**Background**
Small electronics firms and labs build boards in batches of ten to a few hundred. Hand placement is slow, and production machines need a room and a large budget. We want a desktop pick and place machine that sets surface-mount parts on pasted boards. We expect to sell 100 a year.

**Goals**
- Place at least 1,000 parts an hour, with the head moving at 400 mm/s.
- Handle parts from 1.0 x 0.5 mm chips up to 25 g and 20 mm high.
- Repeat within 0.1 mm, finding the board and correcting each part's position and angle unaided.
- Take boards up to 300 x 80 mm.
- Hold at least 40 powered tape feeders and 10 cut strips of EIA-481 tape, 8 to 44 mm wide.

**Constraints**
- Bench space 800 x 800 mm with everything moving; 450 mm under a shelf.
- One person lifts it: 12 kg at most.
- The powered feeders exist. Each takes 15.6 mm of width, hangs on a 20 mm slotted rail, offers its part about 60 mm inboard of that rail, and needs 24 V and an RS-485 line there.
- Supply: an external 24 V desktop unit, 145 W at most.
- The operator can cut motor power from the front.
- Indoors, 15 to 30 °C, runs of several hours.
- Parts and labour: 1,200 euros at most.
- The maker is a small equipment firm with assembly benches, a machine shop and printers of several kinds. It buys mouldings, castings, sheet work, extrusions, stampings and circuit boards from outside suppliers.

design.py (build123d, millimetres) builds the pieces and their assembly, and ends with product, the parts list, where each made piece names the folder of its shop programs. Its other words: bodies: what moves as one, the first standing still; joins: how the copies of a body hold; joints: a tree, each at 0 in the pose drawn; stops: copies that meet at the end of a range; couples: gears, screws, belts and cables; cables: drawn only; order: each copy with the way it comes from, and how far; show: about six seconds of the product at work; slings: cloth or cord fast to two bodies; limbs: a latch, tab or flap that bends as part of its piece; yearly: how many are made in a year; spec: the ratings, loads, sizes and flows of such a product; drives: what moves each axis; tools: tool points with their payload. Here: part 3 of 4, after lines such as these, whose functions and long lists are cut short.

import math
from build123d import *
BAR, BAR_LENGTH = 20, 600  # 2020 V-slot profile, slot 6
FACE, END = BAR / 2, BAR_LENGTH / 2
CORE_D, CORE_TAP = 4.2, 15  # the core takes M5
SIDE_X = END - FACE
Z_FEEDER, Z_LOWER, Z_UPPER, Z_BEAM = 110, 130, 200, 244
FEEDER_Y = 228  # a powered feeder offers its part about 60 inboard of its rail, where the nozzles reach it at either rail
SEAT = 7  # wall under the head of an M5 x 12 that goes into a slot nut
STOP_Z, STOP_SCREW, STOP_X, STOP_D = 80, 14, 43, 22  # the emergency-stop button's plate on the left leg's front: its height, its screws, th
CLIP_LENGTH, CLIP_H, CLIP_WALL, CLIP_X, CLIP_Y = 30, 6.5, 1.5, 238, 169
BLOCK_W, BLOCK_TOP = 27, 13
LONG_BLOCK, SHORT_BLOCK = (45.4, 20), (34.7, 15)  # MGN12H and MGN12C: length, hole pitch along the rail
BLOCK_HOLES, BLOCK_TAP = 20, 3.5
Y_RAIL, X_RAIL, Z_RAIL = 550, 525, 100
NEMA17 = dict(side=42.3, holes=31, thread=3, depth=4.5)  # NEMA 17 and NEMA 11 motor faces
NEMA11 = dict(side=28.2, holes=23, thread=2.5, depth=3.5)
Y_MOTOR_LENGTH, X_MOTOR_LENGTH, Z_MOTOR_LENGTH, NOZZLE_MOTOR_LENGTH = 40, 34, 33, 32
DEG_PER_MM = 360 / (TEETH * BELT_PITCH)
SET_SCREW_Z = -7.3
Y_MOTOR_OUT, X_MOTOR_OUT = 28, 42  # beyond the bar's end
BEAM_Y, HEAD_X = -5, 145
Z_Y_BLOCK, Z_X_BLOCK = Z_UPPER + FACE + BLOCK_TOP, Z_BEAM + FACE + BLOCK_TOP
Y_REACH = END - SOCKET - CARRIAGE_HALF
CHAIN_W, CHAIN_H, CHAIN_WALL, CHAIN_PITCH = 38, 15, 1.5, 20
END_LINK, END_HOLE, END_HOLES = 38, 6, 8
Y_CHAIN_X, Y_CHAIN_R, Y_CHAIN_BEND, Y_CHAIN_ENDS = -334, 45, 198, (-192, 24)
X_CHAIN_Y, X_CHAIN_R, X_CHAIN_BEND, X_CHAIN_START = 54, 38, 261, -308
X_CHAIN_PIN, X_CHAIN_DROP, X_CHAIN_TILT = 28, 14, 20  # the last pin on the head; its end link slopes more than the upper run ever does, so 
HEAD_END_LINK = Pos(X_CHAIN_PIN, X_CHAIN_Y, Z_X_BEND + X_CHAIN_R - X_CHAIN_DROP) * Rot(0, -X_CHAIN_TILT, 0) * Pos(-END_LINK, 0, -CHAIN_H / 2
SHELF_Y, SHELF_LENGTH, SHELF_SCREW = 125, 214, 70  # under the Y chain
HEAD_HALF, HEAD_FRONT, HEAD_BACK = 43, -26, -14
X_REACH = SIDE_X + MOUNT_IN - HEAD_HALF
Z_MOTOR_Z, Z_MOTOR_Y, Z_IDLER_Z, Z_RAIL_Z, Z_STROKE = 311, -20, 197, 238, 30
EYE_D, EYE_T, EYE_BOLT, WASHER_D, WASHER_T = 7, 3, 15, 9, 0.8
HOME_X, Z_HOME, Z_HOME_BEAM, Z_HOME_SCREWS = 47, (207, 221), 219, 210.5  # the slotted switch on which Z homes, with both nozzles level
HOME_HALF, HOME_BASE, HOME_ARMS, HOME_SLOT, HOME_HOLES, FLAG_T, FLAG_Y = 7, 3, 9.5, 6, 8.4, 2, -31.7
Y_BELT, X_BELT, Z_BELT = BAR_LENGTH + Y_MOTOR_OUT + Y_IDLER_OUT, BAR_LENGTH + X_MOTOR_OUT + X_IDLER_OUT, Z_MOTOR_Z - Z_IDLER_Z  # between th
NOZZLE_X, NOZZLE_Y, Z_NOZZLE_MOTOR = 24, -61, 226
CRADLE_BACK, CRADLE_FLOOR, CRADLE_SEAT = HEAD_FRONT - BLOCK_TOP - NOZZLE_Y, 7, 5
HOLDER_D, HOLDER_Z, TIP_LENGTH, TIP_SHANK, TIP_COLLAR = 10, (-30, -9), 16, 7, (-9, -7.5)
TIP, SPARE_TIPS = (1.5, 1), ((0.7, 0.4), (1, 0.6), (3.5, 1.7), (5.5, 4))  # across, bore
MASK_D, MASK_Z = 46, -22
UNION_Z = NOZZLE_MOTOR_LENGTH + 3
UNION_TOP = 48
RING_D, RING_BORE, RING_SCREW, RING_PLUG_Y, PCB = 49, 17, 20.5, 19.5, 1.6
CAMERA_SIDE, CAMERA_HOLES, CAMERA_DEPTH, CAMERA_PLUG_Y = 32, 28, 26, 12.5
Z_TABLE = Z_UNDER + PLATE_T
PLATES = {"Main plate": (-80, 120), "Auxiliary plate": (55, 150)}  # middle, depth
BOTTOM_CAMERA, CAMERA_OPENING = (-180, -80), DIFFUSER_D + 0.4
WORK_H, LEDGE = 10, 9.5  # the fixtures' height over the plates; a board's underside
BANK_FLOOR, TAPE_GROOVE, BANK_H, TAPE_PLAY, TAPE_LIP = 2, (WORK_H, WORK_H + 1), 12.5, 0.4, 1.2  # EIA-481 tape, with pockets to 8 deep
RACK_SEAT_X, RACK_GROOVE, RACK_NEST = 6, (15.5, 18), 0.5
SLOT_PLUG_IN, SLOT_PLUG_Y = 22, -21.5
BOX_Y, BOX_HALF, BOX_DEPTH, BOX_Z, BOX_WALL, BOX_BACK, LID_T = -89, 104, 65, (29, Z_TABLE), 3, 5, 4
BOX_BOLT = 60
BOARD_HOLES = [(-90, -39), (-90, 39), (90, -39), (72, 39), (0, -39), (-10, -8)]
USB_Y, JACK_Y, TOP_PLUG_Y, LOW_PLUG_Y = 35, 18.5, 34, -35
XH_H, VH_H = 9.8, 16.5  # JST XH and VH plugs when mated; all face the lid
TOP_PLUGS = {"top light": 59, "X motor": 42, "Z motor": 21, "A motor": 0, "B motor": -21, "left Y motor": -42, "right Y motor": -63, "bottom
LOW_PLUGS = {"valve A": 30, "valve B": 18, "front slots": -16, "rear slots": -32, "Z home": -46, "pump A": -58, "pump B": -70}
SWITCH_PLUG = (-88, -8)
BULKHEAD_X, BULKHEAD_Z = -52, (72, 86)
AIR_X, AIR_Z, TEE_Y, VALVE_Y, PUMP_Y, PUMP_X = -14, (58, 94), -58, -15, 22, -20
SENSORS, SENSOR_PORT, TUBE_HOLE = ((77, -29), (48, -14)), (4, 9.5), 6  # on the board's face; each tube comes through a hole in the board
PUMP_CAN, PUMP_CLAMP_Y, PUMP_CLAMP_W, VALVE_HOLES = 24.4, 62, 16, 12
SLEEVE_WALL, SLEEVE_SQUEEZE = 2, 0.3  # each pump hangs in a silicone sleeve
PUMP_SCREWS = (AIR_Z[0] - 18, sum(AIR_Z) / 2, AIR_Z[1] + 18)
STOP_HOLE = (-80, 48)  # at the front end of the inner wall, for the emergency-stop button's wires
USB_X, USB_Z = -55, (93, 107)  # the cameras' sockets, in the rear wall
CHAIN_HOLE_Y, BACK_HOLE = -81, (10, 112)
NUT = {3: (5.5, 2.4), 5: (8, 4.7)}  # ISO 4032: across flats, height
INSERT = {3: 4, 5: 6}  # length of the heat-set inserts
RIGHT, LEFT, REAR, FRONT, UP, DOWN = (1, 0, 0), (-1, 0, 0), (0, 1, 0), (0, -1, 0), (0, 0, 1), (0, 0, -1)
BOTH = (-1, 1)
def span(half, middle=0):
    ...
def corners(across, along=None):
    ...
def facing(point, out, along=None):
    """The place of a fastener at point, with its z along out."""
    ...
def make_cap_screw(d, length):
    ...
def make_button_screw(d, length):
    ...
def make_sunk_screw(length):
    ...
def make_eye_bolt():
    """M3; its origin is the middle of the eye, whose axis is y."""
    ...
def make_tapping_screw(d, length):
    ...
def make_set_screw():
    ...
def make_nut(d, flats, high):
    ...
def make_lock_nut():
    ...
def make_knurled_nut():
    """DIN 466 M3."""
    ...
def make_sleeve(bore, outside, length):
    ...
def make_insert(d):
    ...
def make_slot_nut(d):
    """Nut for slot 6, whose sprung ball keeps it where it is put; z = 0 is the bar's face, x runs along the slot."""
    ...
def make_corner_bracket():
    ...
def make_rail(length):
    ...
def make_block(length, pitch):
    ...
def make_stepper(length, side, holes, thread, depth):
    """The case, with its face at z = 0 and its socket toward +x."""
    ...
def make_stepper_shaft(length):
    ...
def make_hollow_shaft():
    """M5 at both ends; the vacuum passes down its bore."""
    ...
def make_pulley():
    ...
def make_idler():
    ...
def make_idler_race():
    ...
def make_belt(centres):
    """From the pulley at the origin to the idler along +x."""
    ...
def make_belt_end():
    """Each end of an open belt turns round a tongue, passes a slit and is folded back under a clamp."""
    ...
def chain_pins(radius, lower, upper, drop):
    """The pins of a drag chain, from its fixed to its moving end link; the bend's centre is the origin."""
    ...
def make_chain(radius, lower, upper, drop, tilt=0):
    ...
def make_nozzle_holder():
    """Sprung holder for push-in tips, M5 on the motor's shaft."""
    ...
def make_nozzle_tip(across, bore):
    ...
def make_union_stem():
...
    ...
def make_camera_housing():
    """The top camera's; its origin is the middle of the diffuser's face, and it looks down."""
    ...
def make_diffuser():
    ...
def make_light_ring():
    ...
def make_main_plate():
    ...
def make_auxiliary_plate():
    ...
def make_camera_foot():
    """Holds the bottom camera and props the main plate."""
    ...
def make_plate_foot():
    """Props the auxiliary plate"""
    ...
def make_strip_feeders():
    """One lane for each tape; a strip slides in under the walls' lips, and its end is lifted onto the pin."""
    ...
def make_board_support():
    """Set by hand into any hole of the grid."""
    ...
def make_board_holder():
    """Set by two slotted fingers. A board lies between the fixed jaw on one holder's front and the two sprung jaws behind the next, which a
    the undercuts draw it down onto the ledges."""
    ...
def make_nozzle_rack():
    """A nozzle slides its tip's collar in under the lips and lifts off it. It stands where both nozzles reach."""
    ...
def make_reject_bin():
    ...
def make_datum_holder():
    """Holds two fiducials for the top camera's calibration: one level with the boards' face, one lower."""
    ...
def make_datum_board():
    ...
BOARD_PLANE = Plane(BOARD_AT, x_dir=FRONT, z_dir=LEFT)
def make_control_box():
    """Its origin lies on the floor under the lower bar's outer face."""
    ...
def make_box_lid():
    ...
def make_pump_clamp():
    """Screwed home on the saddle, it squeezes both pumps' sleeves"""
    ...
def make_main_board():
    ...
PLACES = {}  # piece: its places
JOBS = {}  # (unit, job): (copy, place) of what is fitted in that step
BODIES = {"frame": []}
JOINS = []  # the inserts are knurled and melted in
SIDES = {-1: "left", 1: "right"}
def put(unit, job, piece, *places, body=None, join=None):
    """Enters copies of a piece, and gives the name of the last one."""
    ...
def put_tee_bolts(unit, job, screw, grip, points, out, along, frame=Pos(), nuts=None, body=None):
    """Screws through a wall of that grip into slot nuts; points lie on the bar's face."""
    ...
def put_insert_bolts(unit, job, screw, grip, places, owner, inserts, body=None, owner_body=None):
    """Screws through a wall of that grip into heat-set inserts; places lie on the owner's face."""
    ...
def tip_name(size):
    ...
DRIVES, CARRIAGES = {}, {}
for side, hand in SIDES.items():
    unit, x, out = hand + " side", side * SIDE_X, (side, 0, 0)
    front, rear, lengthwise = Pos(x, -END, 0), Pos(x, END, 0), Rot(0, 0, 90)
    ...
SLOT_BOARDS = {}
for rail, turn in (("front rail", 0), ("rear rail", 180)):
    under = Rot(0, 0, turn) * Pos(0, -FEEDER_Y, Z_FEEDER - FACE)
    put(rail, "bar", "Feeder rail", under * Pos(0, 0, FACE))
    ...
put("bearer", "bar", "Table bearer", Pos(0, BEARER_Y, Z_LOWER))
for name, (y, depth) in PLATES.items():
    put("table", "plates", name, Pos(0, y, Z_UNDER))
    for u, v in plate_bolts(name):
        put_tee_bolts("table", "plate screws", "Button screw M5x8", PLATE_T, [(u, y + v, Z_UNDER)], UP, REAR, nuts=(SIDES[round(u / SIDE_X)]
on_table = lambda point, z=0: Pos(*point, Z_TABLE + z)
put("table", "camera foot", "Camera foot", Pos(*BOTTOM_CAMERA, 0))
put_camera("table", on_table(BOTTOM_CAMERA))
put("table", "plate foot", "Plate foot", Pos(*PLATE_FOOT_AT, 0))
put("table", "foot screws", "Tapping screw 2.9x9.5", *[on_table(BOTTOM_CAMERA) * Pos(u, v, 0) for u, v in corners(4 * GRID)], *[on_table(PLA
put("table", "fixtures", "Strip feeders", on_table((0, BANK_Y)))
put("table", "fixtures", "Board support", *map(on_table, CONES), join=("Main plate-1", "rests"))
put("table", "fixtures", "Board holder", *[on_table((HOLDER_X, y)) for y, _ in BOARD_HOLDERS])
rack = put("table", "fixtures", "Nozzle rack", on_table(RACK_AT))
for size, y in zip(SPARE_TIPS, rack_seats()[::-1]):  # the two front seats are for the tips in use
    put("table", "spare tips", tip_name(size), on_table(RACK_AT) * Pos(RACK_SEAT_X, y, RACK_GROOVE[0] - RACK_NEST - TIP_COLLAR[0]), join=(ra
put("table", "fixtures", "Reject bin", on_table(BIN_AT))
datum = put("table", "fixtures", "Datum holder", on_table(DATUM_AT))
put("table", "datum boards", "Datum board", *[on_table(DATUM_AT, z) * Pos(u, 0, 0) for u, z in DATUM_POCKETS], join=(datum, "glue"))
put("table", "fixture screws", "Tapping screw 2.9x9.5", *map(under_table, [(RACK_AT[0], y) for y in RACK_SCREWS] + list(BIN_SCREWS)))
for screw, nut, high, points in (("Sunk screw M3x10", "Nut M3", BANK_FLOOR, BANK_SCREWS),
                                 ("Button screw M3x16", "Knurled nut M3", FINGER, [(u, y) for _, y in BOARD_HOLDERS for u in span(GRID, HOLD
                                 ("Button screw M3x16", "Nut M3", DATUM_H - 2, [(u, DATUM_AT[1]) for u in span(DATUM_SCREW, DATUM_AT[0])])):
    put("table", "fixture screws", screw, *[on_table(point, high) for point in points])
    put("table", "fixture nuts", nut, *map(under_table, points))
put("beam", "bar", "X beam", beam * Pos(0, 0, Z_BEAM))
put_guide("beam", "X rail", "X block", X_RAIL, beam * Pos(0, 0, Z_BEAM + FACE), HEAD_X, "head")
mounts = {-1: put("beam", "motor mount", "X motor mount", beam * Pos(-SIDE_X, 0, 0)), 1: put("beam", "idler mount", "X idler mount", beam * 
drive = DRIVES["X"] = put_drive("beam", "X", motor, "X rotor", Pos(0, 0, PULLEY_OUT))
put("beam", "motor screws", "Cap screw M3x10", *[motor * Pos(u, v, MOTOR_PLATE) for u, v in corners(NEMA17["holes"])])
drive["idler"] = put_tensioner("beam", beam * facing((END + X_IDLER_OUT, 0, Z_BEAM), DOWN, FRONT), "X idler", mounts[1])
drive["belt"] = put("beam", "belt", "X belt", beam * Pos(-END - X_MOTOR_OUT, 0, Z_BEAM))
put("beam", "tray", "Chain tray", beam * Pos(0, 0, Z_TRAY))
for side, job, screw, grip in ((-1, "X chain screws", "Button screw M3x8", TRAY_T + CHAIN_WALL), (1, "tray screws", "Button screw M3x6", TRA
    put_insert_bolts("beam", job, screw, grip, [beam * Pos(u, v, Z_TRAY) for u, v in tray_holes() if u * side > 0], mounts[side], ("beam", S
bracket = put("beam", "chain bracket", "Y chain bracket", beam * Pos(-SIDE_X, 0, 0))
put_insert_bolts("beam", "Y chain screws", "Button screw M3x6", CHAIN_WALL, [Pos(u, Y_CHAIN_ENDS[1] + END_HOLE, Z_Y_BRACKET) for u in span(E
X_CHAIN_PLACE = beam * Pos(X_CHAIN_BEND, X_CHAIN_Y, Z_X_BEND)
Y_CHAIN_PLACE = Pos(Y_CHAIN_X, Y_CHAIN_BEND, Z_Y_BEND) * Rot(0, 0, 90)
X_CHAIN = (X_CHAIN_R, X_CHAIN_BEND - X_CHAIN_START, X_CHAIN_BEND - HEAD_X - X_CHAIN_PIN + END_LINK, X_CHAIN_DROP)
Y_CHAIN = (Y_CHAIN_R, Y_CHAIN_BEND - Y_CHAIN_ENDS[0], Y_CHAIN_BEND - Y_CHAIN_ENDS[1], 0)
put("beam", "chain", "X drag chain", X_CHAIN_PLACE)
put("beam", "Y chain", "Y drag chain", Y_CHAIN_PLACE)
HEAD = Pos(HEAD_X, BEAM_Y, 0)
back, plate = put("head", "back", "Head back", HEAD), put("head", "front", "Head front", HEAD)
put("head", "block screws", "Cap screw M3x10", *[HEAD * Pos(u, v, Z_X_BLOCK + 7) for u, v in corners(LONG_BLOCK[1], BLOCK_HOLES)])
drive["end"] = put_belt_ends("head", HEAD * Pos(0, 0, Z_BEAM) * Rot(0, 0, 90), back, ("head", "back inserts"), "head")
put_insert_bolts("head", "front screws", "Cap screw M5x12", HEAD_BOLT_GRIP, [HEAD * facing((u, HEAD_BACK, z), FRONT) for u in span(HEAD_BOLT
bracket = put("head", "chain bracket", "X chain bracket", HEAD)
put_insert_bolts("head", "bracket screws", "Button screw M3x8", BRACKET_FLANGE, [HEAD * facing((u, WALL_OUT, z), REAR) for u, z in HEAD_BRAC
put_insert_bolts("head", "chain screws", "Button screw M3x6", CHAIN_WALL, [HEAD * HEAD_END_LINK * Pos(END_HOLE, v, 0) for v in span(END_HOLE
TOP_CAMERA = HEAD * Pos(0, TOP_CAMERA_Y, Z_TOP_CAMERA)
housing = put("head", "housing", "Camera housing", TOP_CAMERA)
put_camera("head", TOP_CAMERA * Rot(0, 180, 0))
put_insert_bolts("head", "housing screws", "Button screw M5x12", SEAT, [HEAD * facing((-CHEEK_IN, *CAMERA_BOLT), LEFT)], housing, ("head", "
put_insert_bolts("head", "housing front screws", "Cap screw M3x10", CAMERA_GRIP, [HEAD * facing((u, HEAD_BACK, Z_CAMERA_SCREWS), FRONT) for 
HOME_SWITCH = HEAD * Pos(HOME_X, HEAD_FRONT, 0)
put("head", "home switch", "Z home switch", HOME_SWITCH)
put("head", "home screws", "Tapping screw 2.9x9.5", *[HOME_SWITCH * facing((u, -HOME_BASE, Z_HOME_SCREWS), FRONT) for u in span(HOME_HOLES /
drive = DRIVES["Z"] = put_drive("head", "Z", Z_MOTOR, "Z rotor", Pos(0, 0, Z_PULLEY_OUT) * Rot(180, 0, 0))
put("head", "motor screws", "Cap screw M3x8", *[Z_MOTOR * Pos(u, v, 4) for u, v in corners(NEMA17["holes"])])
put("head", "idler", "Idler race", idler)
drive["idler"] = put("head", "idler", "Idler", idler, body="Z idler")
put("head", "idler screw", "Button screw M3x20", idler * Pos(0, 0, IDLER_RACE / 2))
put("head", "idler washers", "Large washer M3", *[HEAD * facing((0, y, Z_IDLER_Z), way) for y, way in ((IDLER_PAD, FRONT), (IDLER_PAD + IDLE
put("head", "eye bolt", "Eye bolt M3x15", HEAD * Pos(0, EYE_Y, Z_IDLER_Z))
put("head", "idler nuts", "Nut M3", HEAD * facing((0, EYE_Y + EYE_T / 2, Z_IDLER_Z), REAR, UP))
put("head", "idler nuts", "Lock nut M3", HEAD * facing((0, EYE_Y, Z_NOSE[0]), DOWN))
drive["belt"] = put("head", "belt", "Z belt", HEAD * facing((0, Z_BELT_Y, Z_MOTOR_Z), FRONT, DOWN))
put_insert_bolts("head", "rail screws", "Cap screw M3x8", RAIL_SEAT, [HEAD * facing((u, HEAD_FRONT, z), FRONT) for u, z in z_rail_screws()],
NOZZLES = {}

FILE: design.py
for side, hand in SIDES.items():
    unit, spindle = hand + " slide", hand + " nozzle"
    guide = HEAD * facing((side * NOZZLE_X, HEAD_FRONT, Z_RAIL_Z), FRONT, UP)
    put("head", hand + " guide", "Z rail", guide)
    put("head", hand + " guide", "Z block", guide, body=unit)
    nozzle = NOZZLES[side] = HEAD * Pos(side * NOZZLE_X, NOZZLE_Y, Z_NOZZLE_MOTOR)
    put(unit, "cradle", hand.title() + " cradle", nozzle)
    put(unit, "cradle screws", "Button screw M3x8", *[guide * Pos(u, v, BLOCK_TOP + CRADLE_SEAT) for u, v in corners(SHORT_BLOCK[1], BLOCK_HOLES)])
    motor = nozzle * facing((0, 0, 0), DOWN, (side, 0, 0))
    put(unit, "motor", "Nozzle motor", motor)
    put(unit, "motor", "Nozzle motor shaft", motor, body=spindle)
    put(unit, "motor screws", "Cap screw M2.5x8", *[motor * Pos(u, v, CRADLE_SEAT) for u, v in corners(NEMA11["holes"])])
    holder = put(unit, "holder", "Nozzle holder", nozzle, body=spindle)  # holder and union go on the shaft with a locking thread sealant
    put(unit, "mask", "Nozzle mask", nozzle * Pos(0, 0, MASK_Z), body=spindle, join=(holder, "glue"))
    put(unit, "tip", tip_name(TIP), nozzle * Pos(0, 0, HOLDER_Z[0]), body=spindle, join=(holder, "press"))  # it clicks into the holder's detent and pulls out again
    put(unit, "union", "Rotary union stem", nozzle * Pos(0, 0, UNION_Z), body=spindle)
    put(unit, "union", "Rotary union body", nozzle * Pos(0, 0, UNION_Z))

# ---- the control box and the Y chain's shelf
BOX = Pos(-END, BOX_Y, 0)
MAIN_BOARD = BOX * BOARD_PLANE.location
box = put("box", "box", "Control box", BOX)
put_tee_bolts("box", "box screws", "Button screw M5x10", BOX_BACK, [(0, y, Z_LOWER) for y in span(BOX_BOLT)], LEFT, REAR, BOX, ("left side", "lower nuts"))
put("frame", "shelf", "Y chain shelf", Pos(-END, SHELF_Y, 0))
put_tee_bolts("frame", "shelf screws", "Button screw M5x12", SEAT, [(-END, y, Z_LOWER) for y in span(SHELF_SCREW, SHELF_Y)], LEFT, REAR, nuts=("left side", "lower nuts"))
put_insert_bolts("box", "chain screws", "Button screw M3x6", CHAIN_WALL, [Pos(u, Y_CHAIN_ENDS[0] + END_HOLE, Z_TABLE) for u in span(END_HOLES, Y_CHAIN_X)], box, ("box", "inserts"))
for z in AIR_Z:
    pump = put("box", f"pump {z}", "Vacuum pump", BOX * facing((PUMP_X, PUMP_Y, z), REAR, RIGHT))
    sleeve = put("box", f"sleeve {z}", "Pump sleeve", BOX * facing((PUMP_X, PUMP_CLAMP_Y - PUMP_CLAMP_W / 2, z), REAR), join=(pump, "press"))
    JOINS.append([sleeve, "Pump clamp-1", "clamp"])
    put("box", "air parts", "Vacuum valve", BOX * facing((-BOX_BACK, VALVE_Y, z), LEFT, UP))
    put("box", "air parts", "Tube tee", BOX * facing((AIR_X, TEE_Y, z), LEFT, UP), join=(box, "snap"))
    put("box", "valve screws", "Button screw M3x8", *[BOX * facing((0, y, z), RIGHT) for y in span(VALVE_HOLES / 2, VALVE_Y)])
put("box", "pump clamp", "Pump clamp", BOX * Pos(PUMP_X, PUMP_CLAMP_Y, PUMP_SCREWS[1]))
put("box", "clamp screws", "Tapping screw 2.9x16", *[BOX * facing((PUMP_X - 8, PUMP_CLAMP_Y, z), LEFT) for z in PUMP_SCREWS])
put("box", "bulkheads", "Bulkhead union", *[BOX * facing((BULKHEAD_X, -BOX_HALF, z), FRONT) for z in BULKHEAD_Z])
put("box", "bulkhead nuts", "Bulkhead nut", *[BOX * facing((BULKHEAD_X, BOX_WALL - BOX_HALF, z), REAR, RIGHT) for z in BULKHEAD_Z])
put("box", "USB sockets", "Camera USB socket", *[BOX * facing((USB_X, BOX_HALF, z), REAR, RIGHT) for z in USB_Z], join=(box, "press"))
put("box", "board", "Main board", MAIN_BOARD)
put("box", "board screws", "Tapping screw 2.9x9.5", *[MAIN_BOARD * Pos(u, v, PCB) for u, v in BOARD_HOLES])
put("box", "lid", "Box lid", BOX * Pos(-BOX_DEPTH, 0, 0), join=(box, "snap"))


# ================================================================ order of assembly
def copies(unit, job):
    return [copy for copy, _ in JOBS.get((unit, job), [])]


def first(unit, job):
    return [{"put": copies(unit, job)}]


def fit(unit, job, way, travel=60, **more):
    return [{"put": copies(unit, job), "from": way, "travel": travel, **more}] if copies(unit, job) else []


def drive_in(unit, *jobs, travel=30, **more):
    """Fasteners come in along their own axes."""
    steps = []
    for job in jobs:
        ways = {}
        for copy, place in JOBS.get((unit, job), []):
            ways.setdefault(tuple(round(v, 4) + 0 for v in Plane(place).z_dir), []).append(copy)
        steps += [{"put": names, "from": way, "travel": travel, **more} for way, names in ways.items()]
    return steps


def slide_in(unit, job, along):
    """Slot nuts go in at the nearer end of their bar."""
    ends = [Vector(along) * side for side in BOTH]
    return [{"put": names, "from": tuple(end), "travel": END + 10} for end in ends if (names := [copy for copy, place in JOBS.get((unit, job), []) if place.position.dot(end) > 0])]


def thread(unit, job):
    return [{"put": [copy], "in_place": "threaded"} for copy in copies(unit, job)]


def group(name, steps, way=None, travel=80, **more):
    return [{"group": name, "steps": steps}, {"put": ["@" + name], **({"from": way, "travel": travel} if way else {}), **more}]


def motor_steps(unit, shaft):
    return first(unit, "motor") + fit(unit, "pulley", shaft, 30) + drive_in(unit, "set screws", travel=10)


def guide_steps(unit, along, carriage):
    return (fit(unit, "rail nuts", along, BAR_LENGTH + 10) + fit(unit, "guide", UP, 30) + drive_in(unit, "rail screws")
            + drive_in(unit, "covered rail screws", aside={carriage: tuple(Vector(along) * 60)}))


def tensioner_steps(unit, out):
    arm = first(unit, "arm") + drive_in(unit, "arm nuts") + fit(unit, "idler", out, 30) + drive_in(unit, "arm screws", travel=35)
    return drive_in(unit, "pivot insert", travel=10) + group(unit + " tensioner", arm, out, 40) + drive_in(unit, "pivot bolt", travel=45)


def camera_steps(unit, view):
    return fit(unit, "camera", view) + drive_in(unit, "camera screws", travel=40) + fit(unit, "light", view) + drive_in(unit, "light screws") + fit(unit, "diffuser", view) + drive_in(unit, "diffuser screws", travel=15)


def lower_bar_steps(unit):
    return first(unit, "lower bar") + slide_in(unit, "lower nuts", REAR) + fit(unit, "clips", DOWN, 20) + drive_in(unit, "clip screws")


def side_steps(side):
    """Legs, upper bar and Y drive go onto the finished table."""
    unit, out = SIDES[side] + " side", (side, 0, 0)
    rear_leg = (first(unit, "rear leg") + drive_in(unit, "rear foot nut", travel=12) + fit(unit, "rear foot", DOWN) + drive_in(unit, "rear foot screw", travel=60)
                + group(unit + " motor", motor_steps(unit, UP), REAR, 60) + drive_in(unit, "motor screws", travel=50))
    front_leg = (first(unit, "front leg") + drive_in(unit, "striker insert", "stop inserts", "striker") + drive_in(unit, "front foot nuts", travel=12) + fit(unit, "front foot", DOWN)
                 + drive_in(unit, "front foot screws", travel=60))
    upper_bar = first(unit, "upper bar") + guide_steps(unit, FRONT, copies(unit, "guide")[1]) + group(unit + " rear leg", rear_leg, REAR) + drive_in(unit, "rear leg screw")
    return (group(unit + " upper bar", upper_bar, REAR, 40) + drive_in(unit, "end screw", travel=50) + group(unit + " front leg", front_leg, FRONT, 100) + drive_in(unit, "leg screws")
            + tensioner_steps(unit, FRONT) + group(unit + " carriage", first(unit, "carriage") + drive_in(unit, "carriage inserts"), out) + drive_in(unit, "carriage screws")
            + thread(unit, "belt") + thread(unit, "belt ends") + fit(unit, "belt clamps", out, 20) + drive_in(unit, "clamp screws"))

def feeder_rail_steps(rail):
    return (first(rail, "bar") + slide_in(rail, "nuts", RIGHT) + fit(rail, "carriers", DOWN) + drive_in(rail, "carrier screws", "boards", "board screws", travel=40)
            + fit(rail, "clips", DOWN, 20) + fit(rail, "brackets", DOWN, 30) + drive_in(rail, "clip screws", "bracket screws"))


def slide_steps(hand):
    unit = hand + " slide"
    return (fit("head", hand + " guide", FRONT), fit(unit, "cradle", FRONT) + drive_in(unit, "cradle screws", travel=50) + fit(unit, "motor", UP, 130)
            + drive_in(unit, "motor screws", travel=50) + fit(unit, "union", UP, 90)
            + group(unit + " holder", first(unit, "holder") + fit(unit, "mask", UP, 30), DOWN, 40) + fit(unit, "tip", DOWN, 20))


(left_guide, left_slide), (right_guide, right_slide) = slide_steps("left"), slide_steps("right")
head_front = (first("head", "front") + drive_in("head", "front inserts") + group("Z motor", motor_steps("head", FRONT), REAR, 40) + drive_in("head", "motor screws")
              + left_guide + right_guide + drive_in("head", "rail screws") + drive_in("head", "idler washers") + [{"put": copies("head", "eye bolt"), "path": [(0, 0, 9.2), (0, 20, 0)]}]
              + fit("head", "idler", FRONT) + drive_in("head", "idler screw", "idler nuts") + thread("head", "belt"))
head_back = (first("head", "back") + drive_in("head", "back inserts")
             + group("X chain bracket", first("head", "chain bracket") + drive_in("head", "bracket inserts"), REAR) + drive_in("head", "bracket screws", travel=60))
top_camera = first("head", "housing") + drive_in("head", "housing inserts") + camera_steps("head", DOWN)
gantry = (first("beam", "bar") + guide_steps("beam", LEFT, "X block-1")
          + group("X motor mount", first("beam", "motor mount") + drive_in("beam", "left mount inserts") + group("X motor", motor_steps("beam", DOWN), UP) + drive_in("beam", "motor screws", travel=40), LEFT)
          + group("X idler mount", first("beam", "idler mount") + drive_in("beam", "right mount inserts") + tensioner_steps("beam", RIGHT), RIGHT) + drive_in("beam", "mount screws")
          + group("head back", head_back, REAR) + drive_in("head", "block screws") + thread("beam", "belt") + thread("head", "belt ends") + fit("head", "belt clamps", REAR, 20)
          + drive_in("head", "clamp screws") + group("top camera", top_camera, DOWN) + drive_in("head", "housing screws") + group("head front", head_front, FRONT)
          + drive_in("head", "front screws", aside={copy: (0, 0, 8) for copy in ("Z block-1", "Z block-2")}) + drive_in("head", "housing front screws")
          + fit("head", "home switch", FRONT) + drive_in("head", "home screws") + left_slide + right_slide + fit("beam", "tray", REAR) + drive_in("beam", "tray screws"))
control_box = (first("box", "box") + drive_in("box", "inserts") + fit("box", "air parts", LEFT, 80) + drive_in("box", "valve screws")
               + [step for z in AIR_Z for step in group(f"pump {z}", first("box", f"pump {z}") + fit("box", f"sleeve {z}", REAR, 30), LEFT)] + fit("box", "pump clamp", LEFT, 70)
               + drive_in("box", "clamp screws", travel=60) + drive_in("box", "bulkheads") + drive_in("box", "bulkhead nuts", travel=14))
bearer = first("bearer", "bar") + slide_in("bearer", "nuts", RIGHT) + fit("bearer", "brackets", REAR, 30) + drive_in("bearer", "bracket screws")
ORDER = (group("right lower bar", lower_bar_steps("right side")) + group("front rail", feeder_rail_steps("front rail"), DOWN, 60) + group("left lower bar", lower_bar_steps("left side"), UP, 60)
         + drive_in("frame", "front rail screws") + group("rear rail", feeder_rail_steps("rear rail"), DOWN, 60) + drive_in("frame", "rear rail screws")
         + group("bearer", bearer, UP, 40) + drive_in("frame", "bearer screws") + [{"put": [copy], "from": UP, "travel": 30} for copy in copies("table", "plates")] + drive_in("table", "plate screws")
         + side_steps(1) + side_steps(-1) + drive_in("frame", "rail end screws", travel=80)
         + group("stop plate", first("frame", "stop plate") + fit("frame", "stop button", FRONT) + drive_in("frame", "stop nut", travel=50), FRONT) + drive_in("frame", "stop screws")
         + group("camera foot", first("table", "camera foot") + camera_steps("table", UP), DOWN, 40) + fit("table", "plate foot", DOWN, 20) + drive_in("table", "foot screws")
         + fit("table", "fixtures", UP, 30) + drive_in("table", "fixture screws", "fixture nuts", "datum boards") + [{"put": copies("table", "spare tips"), "path": [(0, 0, RACK_NEST + 0.1), (15, 0, 0)]}]
         + group("control box", control_box, LEFT) + drive_in("box", "box screws", travel=70) + fit("box", "board", LEFT, 40) + drive_in("box", "board screws", "USB sockets") + fit("box", "lid", LEFT, 30)
         + fit("frame", "shelf", LEFT) + drive_in("frame", "shelf screws", travel=60)
         + group("gantry", gantry, UP, 100) + group("Y chain bracket", first("beam", "chain bracket") + drive_in("beam", "bracket inserts"), LEFT) + drive_in("beam", "skirt screws", "tab screws", travel=50)
         + thread("beam", "Y chain") + drive_in("box", "chain screws") + drive_in("beam", "Y chain screws") + thread("beam", "chain") + drive_in("beam", "X chain screws") + drive_in("head", "chain screws"))


# ================================================================ tubes and leads
TUBE_D, MOTOR_LEAD, USB_LEAD, SENSOR_LEAD, WIRE, SWITCH_WIRE = 4, 3, 3.4, 2.8, 1.3, 1.8
SHEATH, RED, BLUE = "black rubber", "#e5463c plastic", "#2f6fe0 plastic"
LANES = {"top camera": -15, "X motor": -11.5, "A tube": -7.5, "Z motor": -3.5, "top light": 0, "A motor": 3.3, "B tube": 7.5, "B motor": 11.5, "Z home": 14.8}  # across the chains
BACK_LANES = {"front slots": -95, "right Y motor": -90, "bottom light": -80, "bottom camera": -75, "rear slots": -69, "left Y motor": -64}  # through the box's back
BEHIND_BOARD, Z_OVER_BOARD, Z_UNDER_BOARD, Z_BACK_HOLE, IN_CLIP, CLIP_LANE = -330, 136.5, 36, BACK_HOLE[1], CLIP_H / 2, 4.8


def lead(d, finish, **legs):
    """A cable along straight runs through the points that lie on each body; a corner is bent at three diameters, or at its fourth number."""
    way = [(body.replace("_", " "), Vector(*tuple(p)[:3]), (*p, 3 * d)[3]) for body, points in legs.items() for p in points]
    heading = [(b[1] - a[1]).normalized() for a, b in zip(way, way[1:])]
    through = [(*way[0][:2], heading[0])]
    for (body, corner, radius), into, out in zip(way[1:], heading, heading[1:]):
        setback = radius * math.tan(math.radians(into.get_angle(out)) / 2)
        through += [(body, corner - into * setback, into), (body, corner + out * setback, out)]
    through.append((*way[-1][:2], heading[-1]))
    kept = [point for point, after in zip(through, through[1:]) if (after[1] - point[1]).length > 1] + through[-1:]
    return {"d": d, "finish": finish, "through": [[body, tuple(at), tuple(direction)] for body, at, direction in kept]}


def twin(wire):
    """Two wires side by side."""
    return [{**wire, "through": [[body, tuple(v + side * 0.45 for v in at), way] for body, at, way in wire["through"]]} for side in BOTH]


def on(place, *points):
    return [tuple((place * Pos(point)).position) for point in points]


def plug(name, pin=0):
    """Out of a plug on the main board, and along its face: a sheathed lead to the upper edge, a single wire (pin -1 or 1) to the lower."""
    x, y = (TOP_PLUGS[name], TOP_PLUG_Y) if name in TOP_PLUGS else (LOW_PLUGS[name], LOW_PLUG_Y)
    start, corner = on(MAIN_BOARD, *[(x + 1.25 * pin, y, PCB + XH_H + rise) for rise in (0, 3 * (WIRE if pin else MOTOR_LEAD))])
    return [start, corner, (*corner[:2], Z_UNDER_BOARD if pin else Z_OVER_BOARD)]


def chain_bend(place, lane, radius, *ends):
    """The two corners that lay a cable along a drag chain's bend, and the point of its last pin."""
    before, last = chain_pins(radius, *ends)[-2:]
    top = last.Y + (radius - last.X) * (last - before).Y / (last - before).X
    low, high, pin = on(place, (radius, lane, -radius), (radius, lane, top), (last.X, lane, last.Y))
    return (*low, radius), (*high, radius), pin


def chained(name, d, finish, in_box, on_gantry=None, **on_head):
    """From the box through the Y chain to the gantry, and on through the X chain to the head."""
    lane = LANES[name]
    y_low, y_high, y_pin = chain_bend(Y_CHAIN_PLACE, -lane, *Y_CHAIN)
    x_low, x_high, x_pin = chain_bend(X_CHAIN_PLACE, lane, *X_CHAIN)
    if "tube" not in name:
        in_box = in_box + [(y_low[0], BOX_Y + CHAIN_HOLE_Y - 5, z) for z in (y_low[2] - 6 * max(d, MOTOR_LEAD) - 0.5, y_low[2])]
    if on_gantry:
        return lead(d, finish, frame=in_box + [y_low], gantry=[y_high] + on_gantry)
    z = 252 + 3.5 * (list(LANES).index(name) % 2)  # in two layers from chain to chain
    across = [y_pin, (y_pin[0], 36 + 0.4 * lane, z), (X_CHAIN_START + 10, 44 + 0.6 * lane, z), (X_CHAIN_START + END_LINK, *x_low[1:3])]
    return lead(d, finish, frame=in_box + [y_low], gantry=[y_high, *across, x_low], head=[x_high, x_pin] + on_head.pop("head"), **on_head)


def off_chain(name, back=48):
    """Where a cable turns off behind the head, so far along the end link from its pin."""
    return on(HEAD * HEAD_END_LINK, (END_LINK - back, LANES[name], CHAIN_H / 2))


def under_bracket(name, z):
    return off_chain(name) + [(*off_chain(name)[0][:2], z)]


def out_of_box(name, x=-END + 12):
    return [(BEHIND_BOARD, BACK_LANES[name], Z_BACK_HOLE), (x, BACK_LANES[name], Z_BACK_HOLE)]


def over_board(name):
    return plug(name) + [(BEHIND_BOARD, plug(name)[0][1], Z_OVER_BOARD)] + out_of_box(name)[:1]


def to_y_motor(side):
    return on(Pos(side * SIDE_X, 0, 0), (CLIP_LANE, CLIP_Y - 30, Z_LOWER - FACE - IN_CLIP), (CLIP_LANE, CLIP_Y + 19, Z_LOWER - FACE - IN_CLIP), (21, 203, 117), (27, 214, 127), (24, END - 3, 156),
              (43, END + Y_MOTOR_OUT, 145), (23, END + Y_MOTOR_OUT, 145))


def slot_plug(rail, count, side, out=0):
    """side: -1 for the plug at the board's left end, as the machine stands."""
    side *= 1 if rail == "front rail" else -1
    return on(SLOT_BOARDS[rail, count], (side * (slot_half(count) - SLOT_PLUG_IN + out), SLOT_PLUG_Y, -2.2))


Z_Y_RUN, Z_RAIL_CLIP = Z_TABLE + CHAIN_H / 2, Z_FEEDER - FACE - IN_CLIP
UNION_SEAT = (0, 0, UNION_Z + UNION_TOP - 10)
CABLES = [  # each tube arches freely from the end link to its union, which leaves it slack for the whole Z stroke
    chained("A tube", TUBE_D, RED, on(BOX, (BULKHEAD_X, -BOX_HALF, BULKHEAD_Z[0]), (BULKHEAD_X, -125, BULKHEAD_Z[0]), (-56, -115, 102)) + [(Y_CHAIN_X + LANES["A tube"], -198, Z_Y_RUN + 1)],
            head=off_chain("A tube", 19) + on(HEAD, (6, 44, 336), (-23, 27, 337)) + [(HEAD_X - NOZZLE_X, BEAM_Y + NOZZLE_Y, 338, 26)],
            left_slide=on(NOZZLES[-1], UNION_SEAT)),
    chained("B tube", TUBE_D, BLUE, on(BOX, (BULKHEAD_X, -BOX_HALF, BULKHEAD_Z[1]), (BULKHEAD_X, -126, BULKHEAD_Z[1]), (-41, -111, 120)) + [(Y_CHAIN_X + LANES["B tube"], -198, Z_Y_RUN + 1)],
            head=off_chain("B tube", 25) + on(HEAD, (16, 50, 335)) + [(HEAD_X + NOZZLE_X, 7, 352, 40), (HEAD_X + NOZZLE_X, BEAM_Y + NOZZLE_Y, 353, 44)], right_slide=on(NOZZLES[1], UNION_SEAT)),
    chained("X motor", MOTOR_LEAD, SHEATH, plug("X motor"), [(Y_CHAIN_X + LANES["X motor"], 44, Z_Y_BEND + Y_CHAIN_R), (-END - X_MOTOR_OUT, 34, 293), (-END - X_MOTOR_OUT, 18.2, 293)]),
    chained("Z motor", MOTOR_LEAD, SHEATH, plug("Z motor"), head=under_bracket("Z motor", 268) + on(HEAD, (41, 34, 268), (41, 34, 286), (41, 8, 286), (26, 8, 285), (16.4, 8, 294.6))),
    chained("A motor", MOTOR_LEAD, SHEATH, plug("A motor"), head=off_chain("A motor") + on(HEAD, (-45, 30, 283), (-46, -30, 284), (-50, NOZZLE_Y, 306)), left_slide=on(NOZZLES[-1], (-27, 0, 27), (-16.1, 0, 27))),
    chained("B motor", MOTOR_LEAD, SHEATH, plug("B motor"), head=under_bracket("B motor", 268) + on(HEAD, (46, 52, 268), (46, 30, 286), (46, -30, 288), (50, NOZZLE_Y, 306)),
            right_slide=on(NOZZLES[1], (27, 0, 27), (16.1, 0, 27))),
    chained("Z home", SENSOR_LEAD, SHEATH, plug("Z home"),
            head=under_bracket("Z home", 263) + on(HEAD, (39, 27, 263), (39, 27, 196), (HOME_X, 5, 196)) + on(HOME_SWITCH, (0, -HOME_BASE / 2, 196), (0, -HOME_BASE / 2, Z_HOME[0]))),
    *twin(chained("top light", WIRE, "white rubber", plug("top light"),
                  head=off_chain("top light") + on(TOP_CAMERA, (-4, 14, 70), (-4, 14, 37), (-3, RING_PLUG_Y, 29), (0, RING_PLUG_Y, 20), (0, RING_PLUG_Y, 14)))),
    chained("top camera", USB_LEAD, SHEATH, on(BOX, (USB_X, BOX_HALF - 10, USB_Z[0]), (USB_X, -37, USB_Z[0]), (USB_X, -37, Z_OVER_BOARD)),
            head=off_chain("top camera", 54) + on(TOP_CAMERA, (-14, 16, 69), (0, CAMERA_PLUG_Y, 50), (0, CAMERA_PLUG_Y, CAMERA_DEPTH + 4))),
    lead(MOTOR_LEAD, SHEATH, frame=over_board("left Y motor") + out_of_box("left Y motor", CLIP_LANE - SIDE_X)[1:] + to_y_motor(-1)),
    lead(MOTOR_LEAD, SHEATH, frame=over_board("right Y motor") + out_of_box("right Y motor")[1:]
         + [(-288, -180, Z_BACK_HOLE), (-272, -200, Z_RAIL_CLIP), (-268, CLIP_LANE - FEEDER_Y, Z_RAIL_CLIP), (-215, CLIP_LANE - FEEDER_Y, Z_RAIL_CLIP), (-200, -213, Z_RAIL_CLIP), (200, -213, Z_RAIL_CLIP),
            (215, CLIP_LANE - FEEDER_Y, Z_RAIL_CLIP), (268, CLIP_LANE - FEEDER_Y, Z_RAIL_CLIP), (SIDE_X + CLIP_LANE, -212, 93), (SIDE_X + CLIP_LANE, -190, Z_LOWER - FACE - IN_CLIP)] + to_y_motor(1)),
    *twin(lead(WIRE, SHEATH, frame=over_board("bottom light") + out_of_box("bottom light", -270)[1:] + on(on_table(BOTTOM_CAMERA), (-30, 16, -60), (0, 17, -60), (0, RING_PLUG_Y, -14)))),
    lead(USB_LEAD, SHEATH, frame=on(BOX, (USB_X, BOX_HALF - 10, USB_Z[1]), (USB_X, 21, USB_Z[1]), (USB_X, 21, Z_OVER_BOARD), (-24, 21, Z_OVER_BOARD))
         + [(-324, BACK_LANES["bottom camera"], Z_BACK_HOLE), (-270, BACK_LANES["bottom camera"], Z_BACK_HOLE)] + on(on_table(BOTTOM_CAMERA), (-30, 11, -64), (0, CAMERA_PLUG_Y, -64), (0, CAMERA_PLUG_Y, -CAMERA_DEPTH - 4))),
    lead(MOTOR_LEAD, SHEATH, frame=over_board("front slots") + out_of_box("front slots", -293)[1:]
         + [(-293, -182, Z_BACK_HOLE), (-276, -202, Z_RAIL_CLIP), (-272, -CLIP_LANE - FEEDER_Y, Z_RAIL_CLIP), (-214, -CLIP_LANE - FEEDER_Y, Z_RAIL_CLIP)] + slot_plug("front rail", 12, -1, 20) + slot_plug("front rail", 12, -1)),
    lead(MOTOR_LEAD, SHEATH, frame=over_board("rear slots") + out_of_box("rear slots", -293)[1:]
         + [(-SIDE_X - CLIP_LANE, y, Z_LOWER - FACE - IN_CLIP) for y in (CLIP_Y - 30, CLIP_Y + 19)] + [(-270, 208, 92)] + slot_plug("rear rail", 13, -1, 30) + slot_plug("rear rail", 13, -1)),
    *[lead(MOTOR_LEAD, SHEATH, frame=slot_plug(rail, left, 1) + slot_plug(rail, right, -1)) for rail, left, right in (("front rail", 12, 13), ("rear rail", 13, 12))],
]
for n, z, bulkhead, sensor, colour in zip("AB", AIR_Z, BULKHEAD_Z, SENSORS, (RED, BLUE)):
    port, arch = on(BOARD_PLANE.location, (*sensor, PCB + SENSOR_PORT[0]), (*sensor, PCB + SENSOR_PORT[1] + 3 * TUBE_D))
    CABLES += [lead(TUBE_D, colour, frame=on(BOX, *way)) for way in (
        [(AIR_X, PUMP_Y - 2, z), (AIR_X, VALVE_Y + 12, z)], [(AIR_X, VALVE_Y - 12, z), (AIR_X, TEE_Y + 6, z)], [(AIR_X - 6, TEE_Y, z), (arch[0], TEE_Y, z), arch, port],
        [(AIR_X, TEE_Y - 6, z), (AIR_X, -80, z), (BULKHEAD_X, -79, bulkhead), (BULKHEAD_X, 4 - BOX_HALF, bulkhead)])]
    for pin, sheath in zip(BOTH, (RED, SHEATH)):
        CABLES += [lead(WIRE, sheath, frame=plug("pump " + n, pin) + on(BOX, (-37 + pin, 74, Z_UNDER_BOARD), (-37 + pin, 74, z), (-37 + pin, 86 + pin, z), (PUMP_X + 9 * pin, 86 + pin, z), (PUMP_X + 9 * pin, PUMP_Y + 56, z))),
                   lead(WIRE, sheath, frame=plug("valve " + n, pin) + on(BOX, (-37, VALVE_Y - 17 + pin, Z_UNDER_BOARD), (-31, VALVE_Y - 15 + pin, z + pin), (-31, VALVE_Y - 6.4, z + pin)))]
for pin in BOTH:  # from the board along the floor, out through the inner wall and forward to the emergency-stop button
    start, corner = on(BOARD_PLANE.location, *[(SWITCH_PLUG[0], SWITCH_PLUG[1] + 2 * pin, PCB + VH_H + rise) for rise in (0, 3 * SWITCH_WIRE)])
    x, y, z = pin - 26, STOP_HOLE[0] + 1.2 * pin, Z_UNDER_BOARD - 2
    CABLES.append(lead(SWITCH_WIRE, RED, frame=on(BOX, start, corner, (corner[0], corner[1] - 2 * pin, z), (x, corner[1] - 2 * pin, z), (x, y, z), (x, y, STOP_HOLE[1]),
                                                       (STOP_BUTTON.position.X + END + 3.5 * pin, y, STOP_HOLE[1])) + on(STOP_BUTTON, (3.5 * pin, 0, -95), (3.5 * pin, 0, -45))))


if __name__ == "__main__":
    def placed(piece, shape):
        return [place * shape for place in PLACES[piece]]

    bar, long_block = make_bar(), make_block(*LONG_BLOCK)
    assembly = Compound(children=[
        *placed("Upper bar", bar),  # Upper bar
        *placed("Lower bar", make_lower_bar()),  # Lower bar
        *placed("Y rail", make_rail(Y_RAIL)),  # Y rail
        *placed("Y block", long_block),  # Y block
        *placed("Left front leg", make_left_front_leg()),  # Left front leg
        *placed("Front foot", make_front_foot()),  # Front foot
        *placed("Rear leg", make_rear_leg()),  # Rear leg
        *placed("Rear foot", make_rear_foot()),  # Rear foot
        *placed("Y motor", make_stepper(Y_MOTOR_LENGTH, **NEMA17)),  # Y motor
        *placed("Y motor shaft", make_stepper_shaft(Y_MOTOR_LENGTH)),  # Y motor shaft
        *placed("Pulley", make_pulley()),  # Pulley
        *placed("Tension arm", make_tension_arm()),  # Tension arm
        *placed("Idler race", make_idler_race()),  # Idler race
        *placed("Idler", make_idler()),  # Idler
        *placed("Y belt", make_belt(Y_BELT)),  # Y belt
        *placed("Y carriage", make_y_carriage()),  # Y carriage
        *placed("Belt end", make_belt_end()),  # Belt end
        *placed("Belt clamp", make_belt_clamp()),  # Belt clamp
        *placed("Corner bracket", make_corner_bracket()),  # Corner bracket
        *placed("Cable clip", make_cable_clip()),  # Cable clip
        *placed("Right front leg", make_right_front_leg()),  # Right front leg
        *placed("Feeder rail", bar),  # Feeder rail
        *placed("Short slot carrier", make_slot_carrier(12)),  # Short slot carrier
        *placed("Short slot board", make_slot_board(12)),  # Short slot board
        *placed("Long slot carrier", make_slot_carrier(13)),  # Long slot carrier
        *placed("Long slot board", make_slot_board(13)),  # Long slot board
        *placed("Table bearer", make_table_bearer()),  # Table bearer
        *placed("Main plate", make_main_plate()),  # Main plate
        *placed("Auxiliary plate", make_auxiliary_plate()),  # Auxiliary plate
        *placed("Camera foot", make_camera_foot()),  # Camera foot
        *placed("Camera", make_camera()),  # Camera
        *placed("Light ring", make_light_ring()),  # Light ring
        *placed("Diffuser", make_diffuser()),  # Diffuser
        *placed("Plate foot", make_plate_foot()),  # Plate foot
        *placed("Strip feeders", make_strip_feeders()),  # Strip feeders
        *placed("Board support", make_board_support()),  # Board support
        *placed("Board holder", make_board_holder()),  # Board holder
        *placed("Nozzle rack", make_nozzle_rack()),  # Nozzle rack
        *placed("Reject bin", make_reject_bin()),  # Reject bin
        *placed("Datum holder", make_datum_holder()),  # Datum holder
        *placed("Datum board", make_datum_board()),  # Datum board
        *placed("X beam", bar),  # X beam
        *placed("X rail", make_rail(X_RAIL)),  # X rail
        *placed("X block", long_block),  # X block
        *placed("X motor mount", make_x_motor_mount()),  # X motor mount
        *placed("X idler mount", make_x_idler_mount()),  # X idler mount
        *placed("X motor", make_stepper(X_MOTOR_LENGTH, **NEMA17)),  # X motor
        *placed("X motor shaft", make_stepper_shaft(X_MOTOR_LENGTH)),  # X motor shaft
        *placed("X belt", make_belt(X_BELT)),  # X belt
        *placed("Chain tray", make_chain_tray()),  # Chain tray
        *placed("Y chain bracket", make_y_chain_bracket()),  # Y chain bracket
        *placed("X drag chain", make_chain(*X_CHAIN, X_CHAIN_TILT)),  # X drag chain
        *placed("Y drag chain", make_chain(*Y_CHAIN)),  # Y drag chain
        *placed("Head back", make_head_back()),  # Head back
        *placed("Head front", make_head_front()),  # Head front
        *placed("X chain bracket", make_x_chain_bracket()),  # X chain bracket
        *placed("Camera housing", make_camera_housing()),  # Camera housing
        *placed("Z motor", make_stepper(Z_MOTOR_LENGTH, **NEMA17)),  # Z motor
        *placed("Z motor shaft", make_stepper_shaft(Z_MOTOR_LENGTH)),  # Z motor shaft
        *placed("Z belt", make_belt(Z_BELT)),  # Z belt
        *placed("Z rail", make_rail(Z_RAIL)),  # Z rail
        *placed("Z block", make_block(*SHORT_BLOCK)),  # Z block
        *placed("Z home switch", make_home_switch()),  # Z home switch
        *placed("Left cradle", make_left_cradle()),  # Left cradle
        *placed("Nozzle motor", make_stepper(NOZZLE_MOTOR_LENGTH, **NEMA11)),  # Nozzle motor
        *placed("Nozzle motor shaft", make_hollow_shaft()),  # Nozzle motor shaft
        *placed("Nozzle holder", make_nozzle_holder()),  # Nozzle holder
        *placed("Nozzle mask", make_nozzle_mask()),  # Nozzle mask
        *placed("Nozzle tip 1.5", make_nozzle_tip(*TIP)),  # Nozzle tip 1.5
        *placed("Nozzle tip 0.7", make_nozzle_tip(*SPARE_TIPS[0])),  # Nozzle tip 0.7
        *placed("Nozzle tip 1", make_nozzle_tip(*SPARE_TIPS[1])),  # Nozzle tip 1
        *placed("Nozzle tip 3.5", make_nozzle_tip(*SPARE_TIPS[2])),  # Nozzle tip 3.5
        *placed("Nozzle tip 5.5", make_nozzle_tip(*SPARE_TIPS[3])),  # Nozzle tip 5.5
        *placed("Rotary union stem", make_union_stem()),  # Rotary union stem
        *placed("Rotary union body", make_union_body()),  # Rotary union body
        *placed("Right cradle", make_right_cradle()),  # Right cradle
        *placed("Control box", make_control_box()),  # Control box
        *placed("Y chain shelf", make_y_chain_shelf()),  # Y chain shelf
        *placed("Vacuum pump", make_pump()),  # Vacuum pump
        *placed("Pump sleeve", make_sleeve(PUMP_CAN, PUMP_CAN + 2 * SLEEVE_WALL, PUMP_CLAMP_W)),  # Pump sleeve
        *placed("Vacuum valve", make_valve()),  # Vacuum valve
        *placed("Tube tee", make_tee()),  # Tube tee
        *placed("Pump clamp", make_pump_clamp()),  # Pump clamp
        *placed("Bulkhead union", make_bulkhead()),  # Bulkhead union
        *placed("Bulkhead nut", make_nut(10, 12, 3)),  # Bulkhead nut
        *placed("Stop plate", make_stop_plate()),  # Stop plate
        *placed("Emergency stop button", make_stop_button()),  # Emergency stop button
        *placed("Stop button nut", make_nut(STOP_D, 27, 4)),  # Stop button nut
        *placed("Camera USB socket", make_usb_socket()),  # Camera USB socket
        *placed("Main board", make_main_board()),  # Main board
        *placed("Box lid", make_box_lid()),  # Box lid

        *placed("Button screw M3x16", make_button_screw(3, 16)),  # Button screw M3x16
        *placed("Button screw M3x20", make_button_screw(3, 20)),  # Button screw M3x20
        *placed("Button screw M3x6", make_button_screw(3, 6)),  # Button screw M3x6
        *placed("Button screw M3x8", make_button_screw(3, 8)),  # Button screw M3x8
        *placed("Button screw M5x10", make_button_screw(5, 10)),  # Button screw M5x10
        *placed("Button screw M5x12", make_button_screw(5, 12)),  # Button screw M5x12
        *placed("Button screw M5x20", make_button_screw(5, 20)),  # Button screw M5x20
        *placed("Button screw M5x8", make_button_screw(5, 8)),  # Button screw M5x8
        *placed("Cap screw M2.5x8", make_cap_screw(2.5, 8)),  # Cap screw M2.5x8
        *placed("Cap screw M3x10", make_cap_screw(3, 10)),  # Cap screw M3x10
        *placed("Cap screw M3x25", make_cap_screw(3, 25)),  # Cap screw M3x25
        *placed("Cap screw M3x30", make_cap_screw(3, 30)),  # Cap screw M3x30
        *placed("Cap screw M3x8", make_cap_screw(3, 8)),  # Cap screw M3x8
        *placed("Cap screw M5x12", make_cap_screw(5, 12)),  # Cap screw M5x12
        *placed("Cap screw M5x16", make_cap_screw(5, 16)),  # Cap screw M5x16
        *placed("Cap screw M5x40", make_cap_screw(5, 40)),  # Cap screw M5x40
        *placed("Eye bolt M3x15", make_eye_bolt()),  # Eye bolt M3x15
        *placed("Insert M3", make_insert(3)),  # Insert M3
        *placed("Insert M5", make_insert(5)),  # Insert M5
        *placed("Knurled nut M3", make_knurled_nut()),  # Knurled nut M3
        *placed("Large washer M3", make_sleeve(3.2, WASHER_D, WASHER_T)),  # Large washer M3
        *placed("Lock nut M3", make_lock_nut()),  # Lock nut M3
        *placed("Nut M3", make_nut(3, *NUT[3])),  # Nut M3
        *placed("Nut M5", make_nut(5, *NUT[5])),  # Nut M5
        *placed("Set screw M3x4", make_set_screw()),  # Set screw M3x4
        *placed("Slot nut M3", make_slot_nut(3)),  # Slot nut M3
        *placed("Slot nut M5", make_slot_nut(5)),  # Slot nut M5
        *placed("Sunk screw M3x10", make_sunk_screw(10)),  # Sunk screw M3x10
        *placed("Tapping screw 2.2x6.5", make_tapping_screw(2.2, 6.5)),  # Tapping screw 2.2x6.5
        *placed("Tapping screw 2.9x16", make_tapping_screw(2.9, 16)),  # Tapping screw 2.9x16
        *placed("Tapping screw 2.9x9.5", make_tapping_screw(2.9, 9.5)),  # Tapping screw 2.9x9.5
    ])


def printed(name, colour):
    return {"folder": name.lower().replace(" ", "_"), "material": "PETG", "finish": colour + " plastic"}


def board(name, mask):
    return {"folder": name.lower().replace(" ", "_"), "material": "FR4", "finish": mask + " plastic"}


def bought(name, finish, material, grams, threads=(), **more):
    return {"bought": name, "finish": finish, "material": material, "grams": grams, **({"threads": list(threads)} if threads else {}), **more}


def tapped(d, start, way, depth, male=False, pitch=None):
    return {"male": male, "d": d, "pitch": pitch or {2.5: 0.45, 3: 0.5, 5: 0.8}[d], "from": start, "to": tuple(Vector(start) + Vector(way) * depth)}


def stepper_unit(piece, name, grams, size):
    holes = [tapped(size["thread"], (x, y, 0), DOWN, size["depth"]) for x, y in corners(size["holes"])]
    return {piece: bought(name, "#2b2c2f paint", "steel", grams[0], holes), piece + " shaft": bought(name, "stainless steel", "steel", grams[1])}


def guide_unit(axis, length, kind, size):
    name = f"MGN12{kind} profile rail {length} mm with block"
    holes = [tapped(3, (x, y, BLOCK_TOP), DOWN, BLOCK_TAP) for x, y in corners(size[1], BLOCK_HOLES)]
    return {axis + " rail": bought(name, "stainless steel", "hardened steel", round(0.65 * length)), axis + " block": bought(name, "stainless steel", "hardened steel", 54 if kind == "H" else 34, holes)}


ORANGE, BLACK, GREY, WHITE = "#f4814f", "#2e2f31", "#b9babc", "#f2f2ee"
PROFILE = {"folder": "frame_bar", "material": "aluminium 6063-T6", "finish": "black anodised"}
PIECES = {
    "Upper bar": PROFILE, "Feeder rail": PROFILE, "X beam": PROFILE, "Table bearer": {**PROFILE, "folder": "table_bearer"},
    "Lower bar": {**PROFILE, "folder": "lower_bar", "threads": [tapped(5, (END, 0, 0), LEFT, CORE_TAP)]},
    **{name: board(name, "#38393b") for name in PLATES},
    "Stop plate": board("Stop plate", "#f2c21a"),
    "Chain tray": {"folder": "chain_tray", "material": "aluminium 5052-H32", "finish": "#1c1c1e paint"},
    **{name: printed(name, BLACK) for name in (
        "Left front leg", "Right front leg", "Rear leg", "Y carriage", "X motor mount", "X idler mount", "Y chain shelf", "X chain bracket", "Head front", "Head back", "Camera housing",
        "Nozzle mask", "Camera foot", "Plate foot", "Datum holder", "Control box", "Pump clamp")},
    **{name: printed(name, ORANGE) for name in (
        "Front foot", "Rear foot", "Tension arm", "Belt clamp", "Cable clip", "Short slot carrier", "Long slot carrier", "Y chain bracket", "Left cradle", "Right cradle", "Strip feeders",
        "Board support", "Nozzle rack", "Box lid")},
    **{name: printed(name, GREY) for name in ("Board holder", "Reject bin")},
    "Diffuser": printed("Diffuser", WHITE),
    **{name: board(name, "black") for name in ("Main board", "Short slot board", "Long slot board", "Datum board")},
    "Light ring": board("Light ring", "white"),
    **guide_unit("Y", Y_RAIL, "H", LONG_BLOCK), **guide_unit("X", X_RAIL, "H", LONG_BLOCK), **guide_unit("Z", Z_RAIL, "C", SHORT_BLOCK),
    **stepper_unit("Y motor", "NEMA 17 stepper motor 42 x 40, 0.45 N m, 1.5 A", (271, 9), NEMA17),
    **stepper_unit("X motor", "NEMA 17 stepper motor 42 x 34, 0.32 N m, 1.3 A", (222, 8), NEMA17),
    **stepper_unit("Z motor", "NEMA 17 stepper motor 42 x 33, 0.28 N m, 1.2 A", (212, 8), NEMA17),
    **stepper_unit("Nozzle motor", "NEMA 11 hollow-shaft stepper motor 28 x 32, 0.05 N m, 0.6 A", (104, 6), NEMA11),
    "Pulley": bought("GT2 pulley, 20 teeth, bore 5", "aluminium", "aluminium", 6, [tapped(3, tuple(Vector(way) * 8 + (0, 0, SET_SCREW_Z)), tuple(-Vector(way)), 5.5) for way in (RIGHT, REAR)]),
    "Idler": bought("GT2 idler 20T with ball bearings, bore 3", "aluminium", "aluminium", 3),
    "Idler race": bought("GT2 idler 20T with ball bearings, bore 3", "stainless steel", "steel", 2),
    "Y belt": bought("GT2 toothed belt 6 mm, glass cord, open, Y", "black rubber", "rubber CR", 11),
    "X belt": bought("GT2 toothed belt 6 mm, glass cord, open, X", "black rubber", "rubber CR", 11),
    "Belt end": bought("end of the open GT2 toothed belt 6 mm", "black rubber", "rubber CR", 0.4),
    "Z belt": bought("GT2 toothed belt 6 mm, closed loop 268 mm", "black rubber", "rubber CR", 2),
    "Y drag chain": bought("drag chain 10 x 30, R45, with end links", "#333436 plastic", "PA6", 150, flexible=True),
    "X drag chain": bought("drag chain 10 x 30, R38, with end links", "#333436 plastic", "PA6", 165, flexible=True),
    "Nozzle holder": bought("sprung nozzle holder for 500 series tips, M5", "brass", "brass", 11, [tapped(5, (0, 0, HOLDER_Z[1]), DOWN, 6)]),
    **{tip_name(size): bought(f"vacuum nozzle tip, 500 series, {size[0]:g} across, bore {size[1]:g}", "blackened steel", "steel", 2) for size in (TIP, *SPARE_TIPS)},
    "Z home switch": bought("slotted optical switch with lead, 6 mm slot, 5 V 15 mA, NPN output", "black plastic", "PC", 3),
    "Rotary union stem": bought("rotary push-in air union M5, 4 mm tube", "chrome", "brass", 3, [tapped(5, (0, 0, 0), UP, 5)]),
    "Rotary union body": bought("rotary push-in air union M5, 4 mm tube", WHITE + " plastic", "acetal (POM)", 6),
    "Camera": bought("USB board camera 1080p, M12 lens, 5 V 1 W", "black plastic", "FR4", 14),
    "Vacuum pump": bought("diaphragm vacuum pump, size 370, 24 V 5 W", "zinc steel", "steel", 62),
    "Pump sleeve": bought("silicone tube 24 x 2, 40 Shore A, cut to 16", WHITE + " rubber", "silicone", 3),
    "Vacuum valve": bought("3/2 solenoid air valve 24 V 2 W", "zinc steel", "steel", 28, [tapped(3, (0, y, 0), UP, 5) for y in span(VALVE_HOLES / 2)]),
    "Tube tee": bought("barbed tee for 4 mm tube", WHITE + " plastic", "PP", 0.4),
    "Bulkhead union": bought("push-in bulkhead union M10x1, 4 mm tube", WHITE + " plastic", "acetal (POM)", 4, [tapped(10, (0, 0, 0), DOWN, 13, True, 1)]),
    "Bulkhead nut": bought("panel nut M10x1, 12 across flats", "chrome", "brass", 1, [tapped(10, (0, 0, 0), UP, 3, pitch=1)]),
    "Emergency stop button": bought("emergency-stop button, 22 mm, red 40 mm head, latching, twist release, direct-opening break contact 24 V DC 5 A", "#d2201c plastic", "PA6", 50,
                                    [tapped(STOP_D, (0, 0, 0), DOWN, 14, True, 1)]),
    "Stop button nut": bought("panel nut M22x1, 27 across flats", "black plastic", "PA6", 3, [tapped(STOP_D, (0, 0, 0), UP, 4, pitch=1)]),
    "Camera USB socket": bought("USB-C panel socket, push-in", "black plastic", "PA6", 3),
    "Corner bracket": bought("corner bracket 2020, die-cast", "#131315 paint", "aluminium A380", 7),
    "Eye bolt M3x15": bought("eye bolt M3x15, eye 3", "stainless steel", "steel", 1.3, [tapped(3, (0, 0, -EYE_BOLT), UP, EYE_BOLT - 4, True)]),
    "Large washer M3": bought("large washer ISO 7093 M3, 9 x 0.8", "zinc steel", "steel", 0.35),
    **{f"Slot nut M{d}": bought(f"T-slot nut M{d} with sprung ball, slot 6", "zinc steel", "steel", 2.3, [tapped(d, (0, 0, -1), DOWN, 4.3)]) for d in (3, 5)},
    **{name: {"bought": f"{standard} {name.split()[-1]}", "finish": "zinc steel"} for name in PLACES
       for kind, standard in (("Cap screw", "ISO4762"), ("Button screw", "ISO7380"), ("Sunk screw", "ISO10642"), ("Tapping screw", "TAPPING"), ("Set screw", "ISO4026"),
                              ("Nut", "ISO4032"), ("Lock nut", "ISO10511"), ("Knurled nut", "DIN466")) if name.startswith(kind + " ")},
    **{f"Insert M{d}": {"bought": f"INSERT M{d}x{length}"} for d, length in INSERT.items()},
}
PIECES["Nozzle motor shaft"]["threads"] = [tapped(5, (0, 0, -HOLDER_Z[1]), UP, 6, True), tapped(5, (0, 0, -UNION_Z), DOWN, 5, True)]


def joint(name, kind, on, moves, at, axis, reach=None):
    return {"name": name, "type": kind, "on": on, "moves": moves, "at": tuple(at), "axis": axis, **({"range": reach} if reach else {})}


def wheels(name, on, drive, axis):
    centre = lambda copy: PLACES[copy.rpartition("-")[0]][int(copy.rpartition("-")[2]) - 1].position
    return [joint(f"{name} {wheel}", "hinge", on, f"{name} {wheel}", centre(drive[key]), axis) for wheel, key in (("rotor", "pulley"), ("idler", "idler"))]


def belt_drive(name, slide, drive, held, sense):
    return [{"follows": name + " rotor", "drive": slide, "ratio": sense * DEG_PER_MM, "between": [drive["pulley"], held], "belt": drive["belt"]},
            {"follows": name + " idler", "drive": name + " rotor", "between": [drive["idler"], drive["pulley"]], "belt": drive["belt"]}]


TIPS = {side: (place * Pos(0, 0, HOLDER_Z[0] - TIP_LENGTH)).position for side, place in NOZZLES.items()}
over = lambda side, x, y: {"x": x - TIPS[side].X, "y": y - TIPS[side].Y}
PICK, PLACE = (TIPS[1].Z - Z_TABLE - high for high in (TAPE_GROOVE[1], LEDGE + PCB))  # down to a tape's face, and to a board's

product = {
    "name": "Desktop pick and place machine (Cartesian gantry robot)",
    "yearly": 100,
    "pieces": PIECES,
    "bodies": BODIES,
    "joins": JOINS,
    "joints": [
        joint("y", "slide", "frame", "gantry", (0, BEAM_Y, Z_Y_BLOCK), REAR, [-Y_REACH - BEAM_Y, Y_REACH - BEAM_Y]),
        joint("x", "slide", "gantry", "head", (HEAD_X, BEAM_Y, Z_X_BLOCK), RIGHT, [-X_REACH - HEAD_X, X_REACH - HEAD_X]),
        joint("z", "slide", "head", "left slide", NOZZLES[-1].position, UP, span(Z_STROKE)),
        joint("z right", "slide", "head", "right slide", NOZZLES[1].position, UP, span(Z_STROKE)),
        joint("a", "hinge", "left slide", "left nozzle", NOZZLES[-1].position, UP, span(180)),
        joint("b", "hinge", "right slide", "right nozzle", NOZZLES[1].position, UP, span(180)),
        *wheels("left Y", "frame", DRIVES["left"], UP), *wheels("right Y", "frame", DRIVES["right"], UP),
        *wheels("X", "gantry", DRIVES["X"], UP), *wheels("Z", "head", DRIVES["Z"], REAR)],
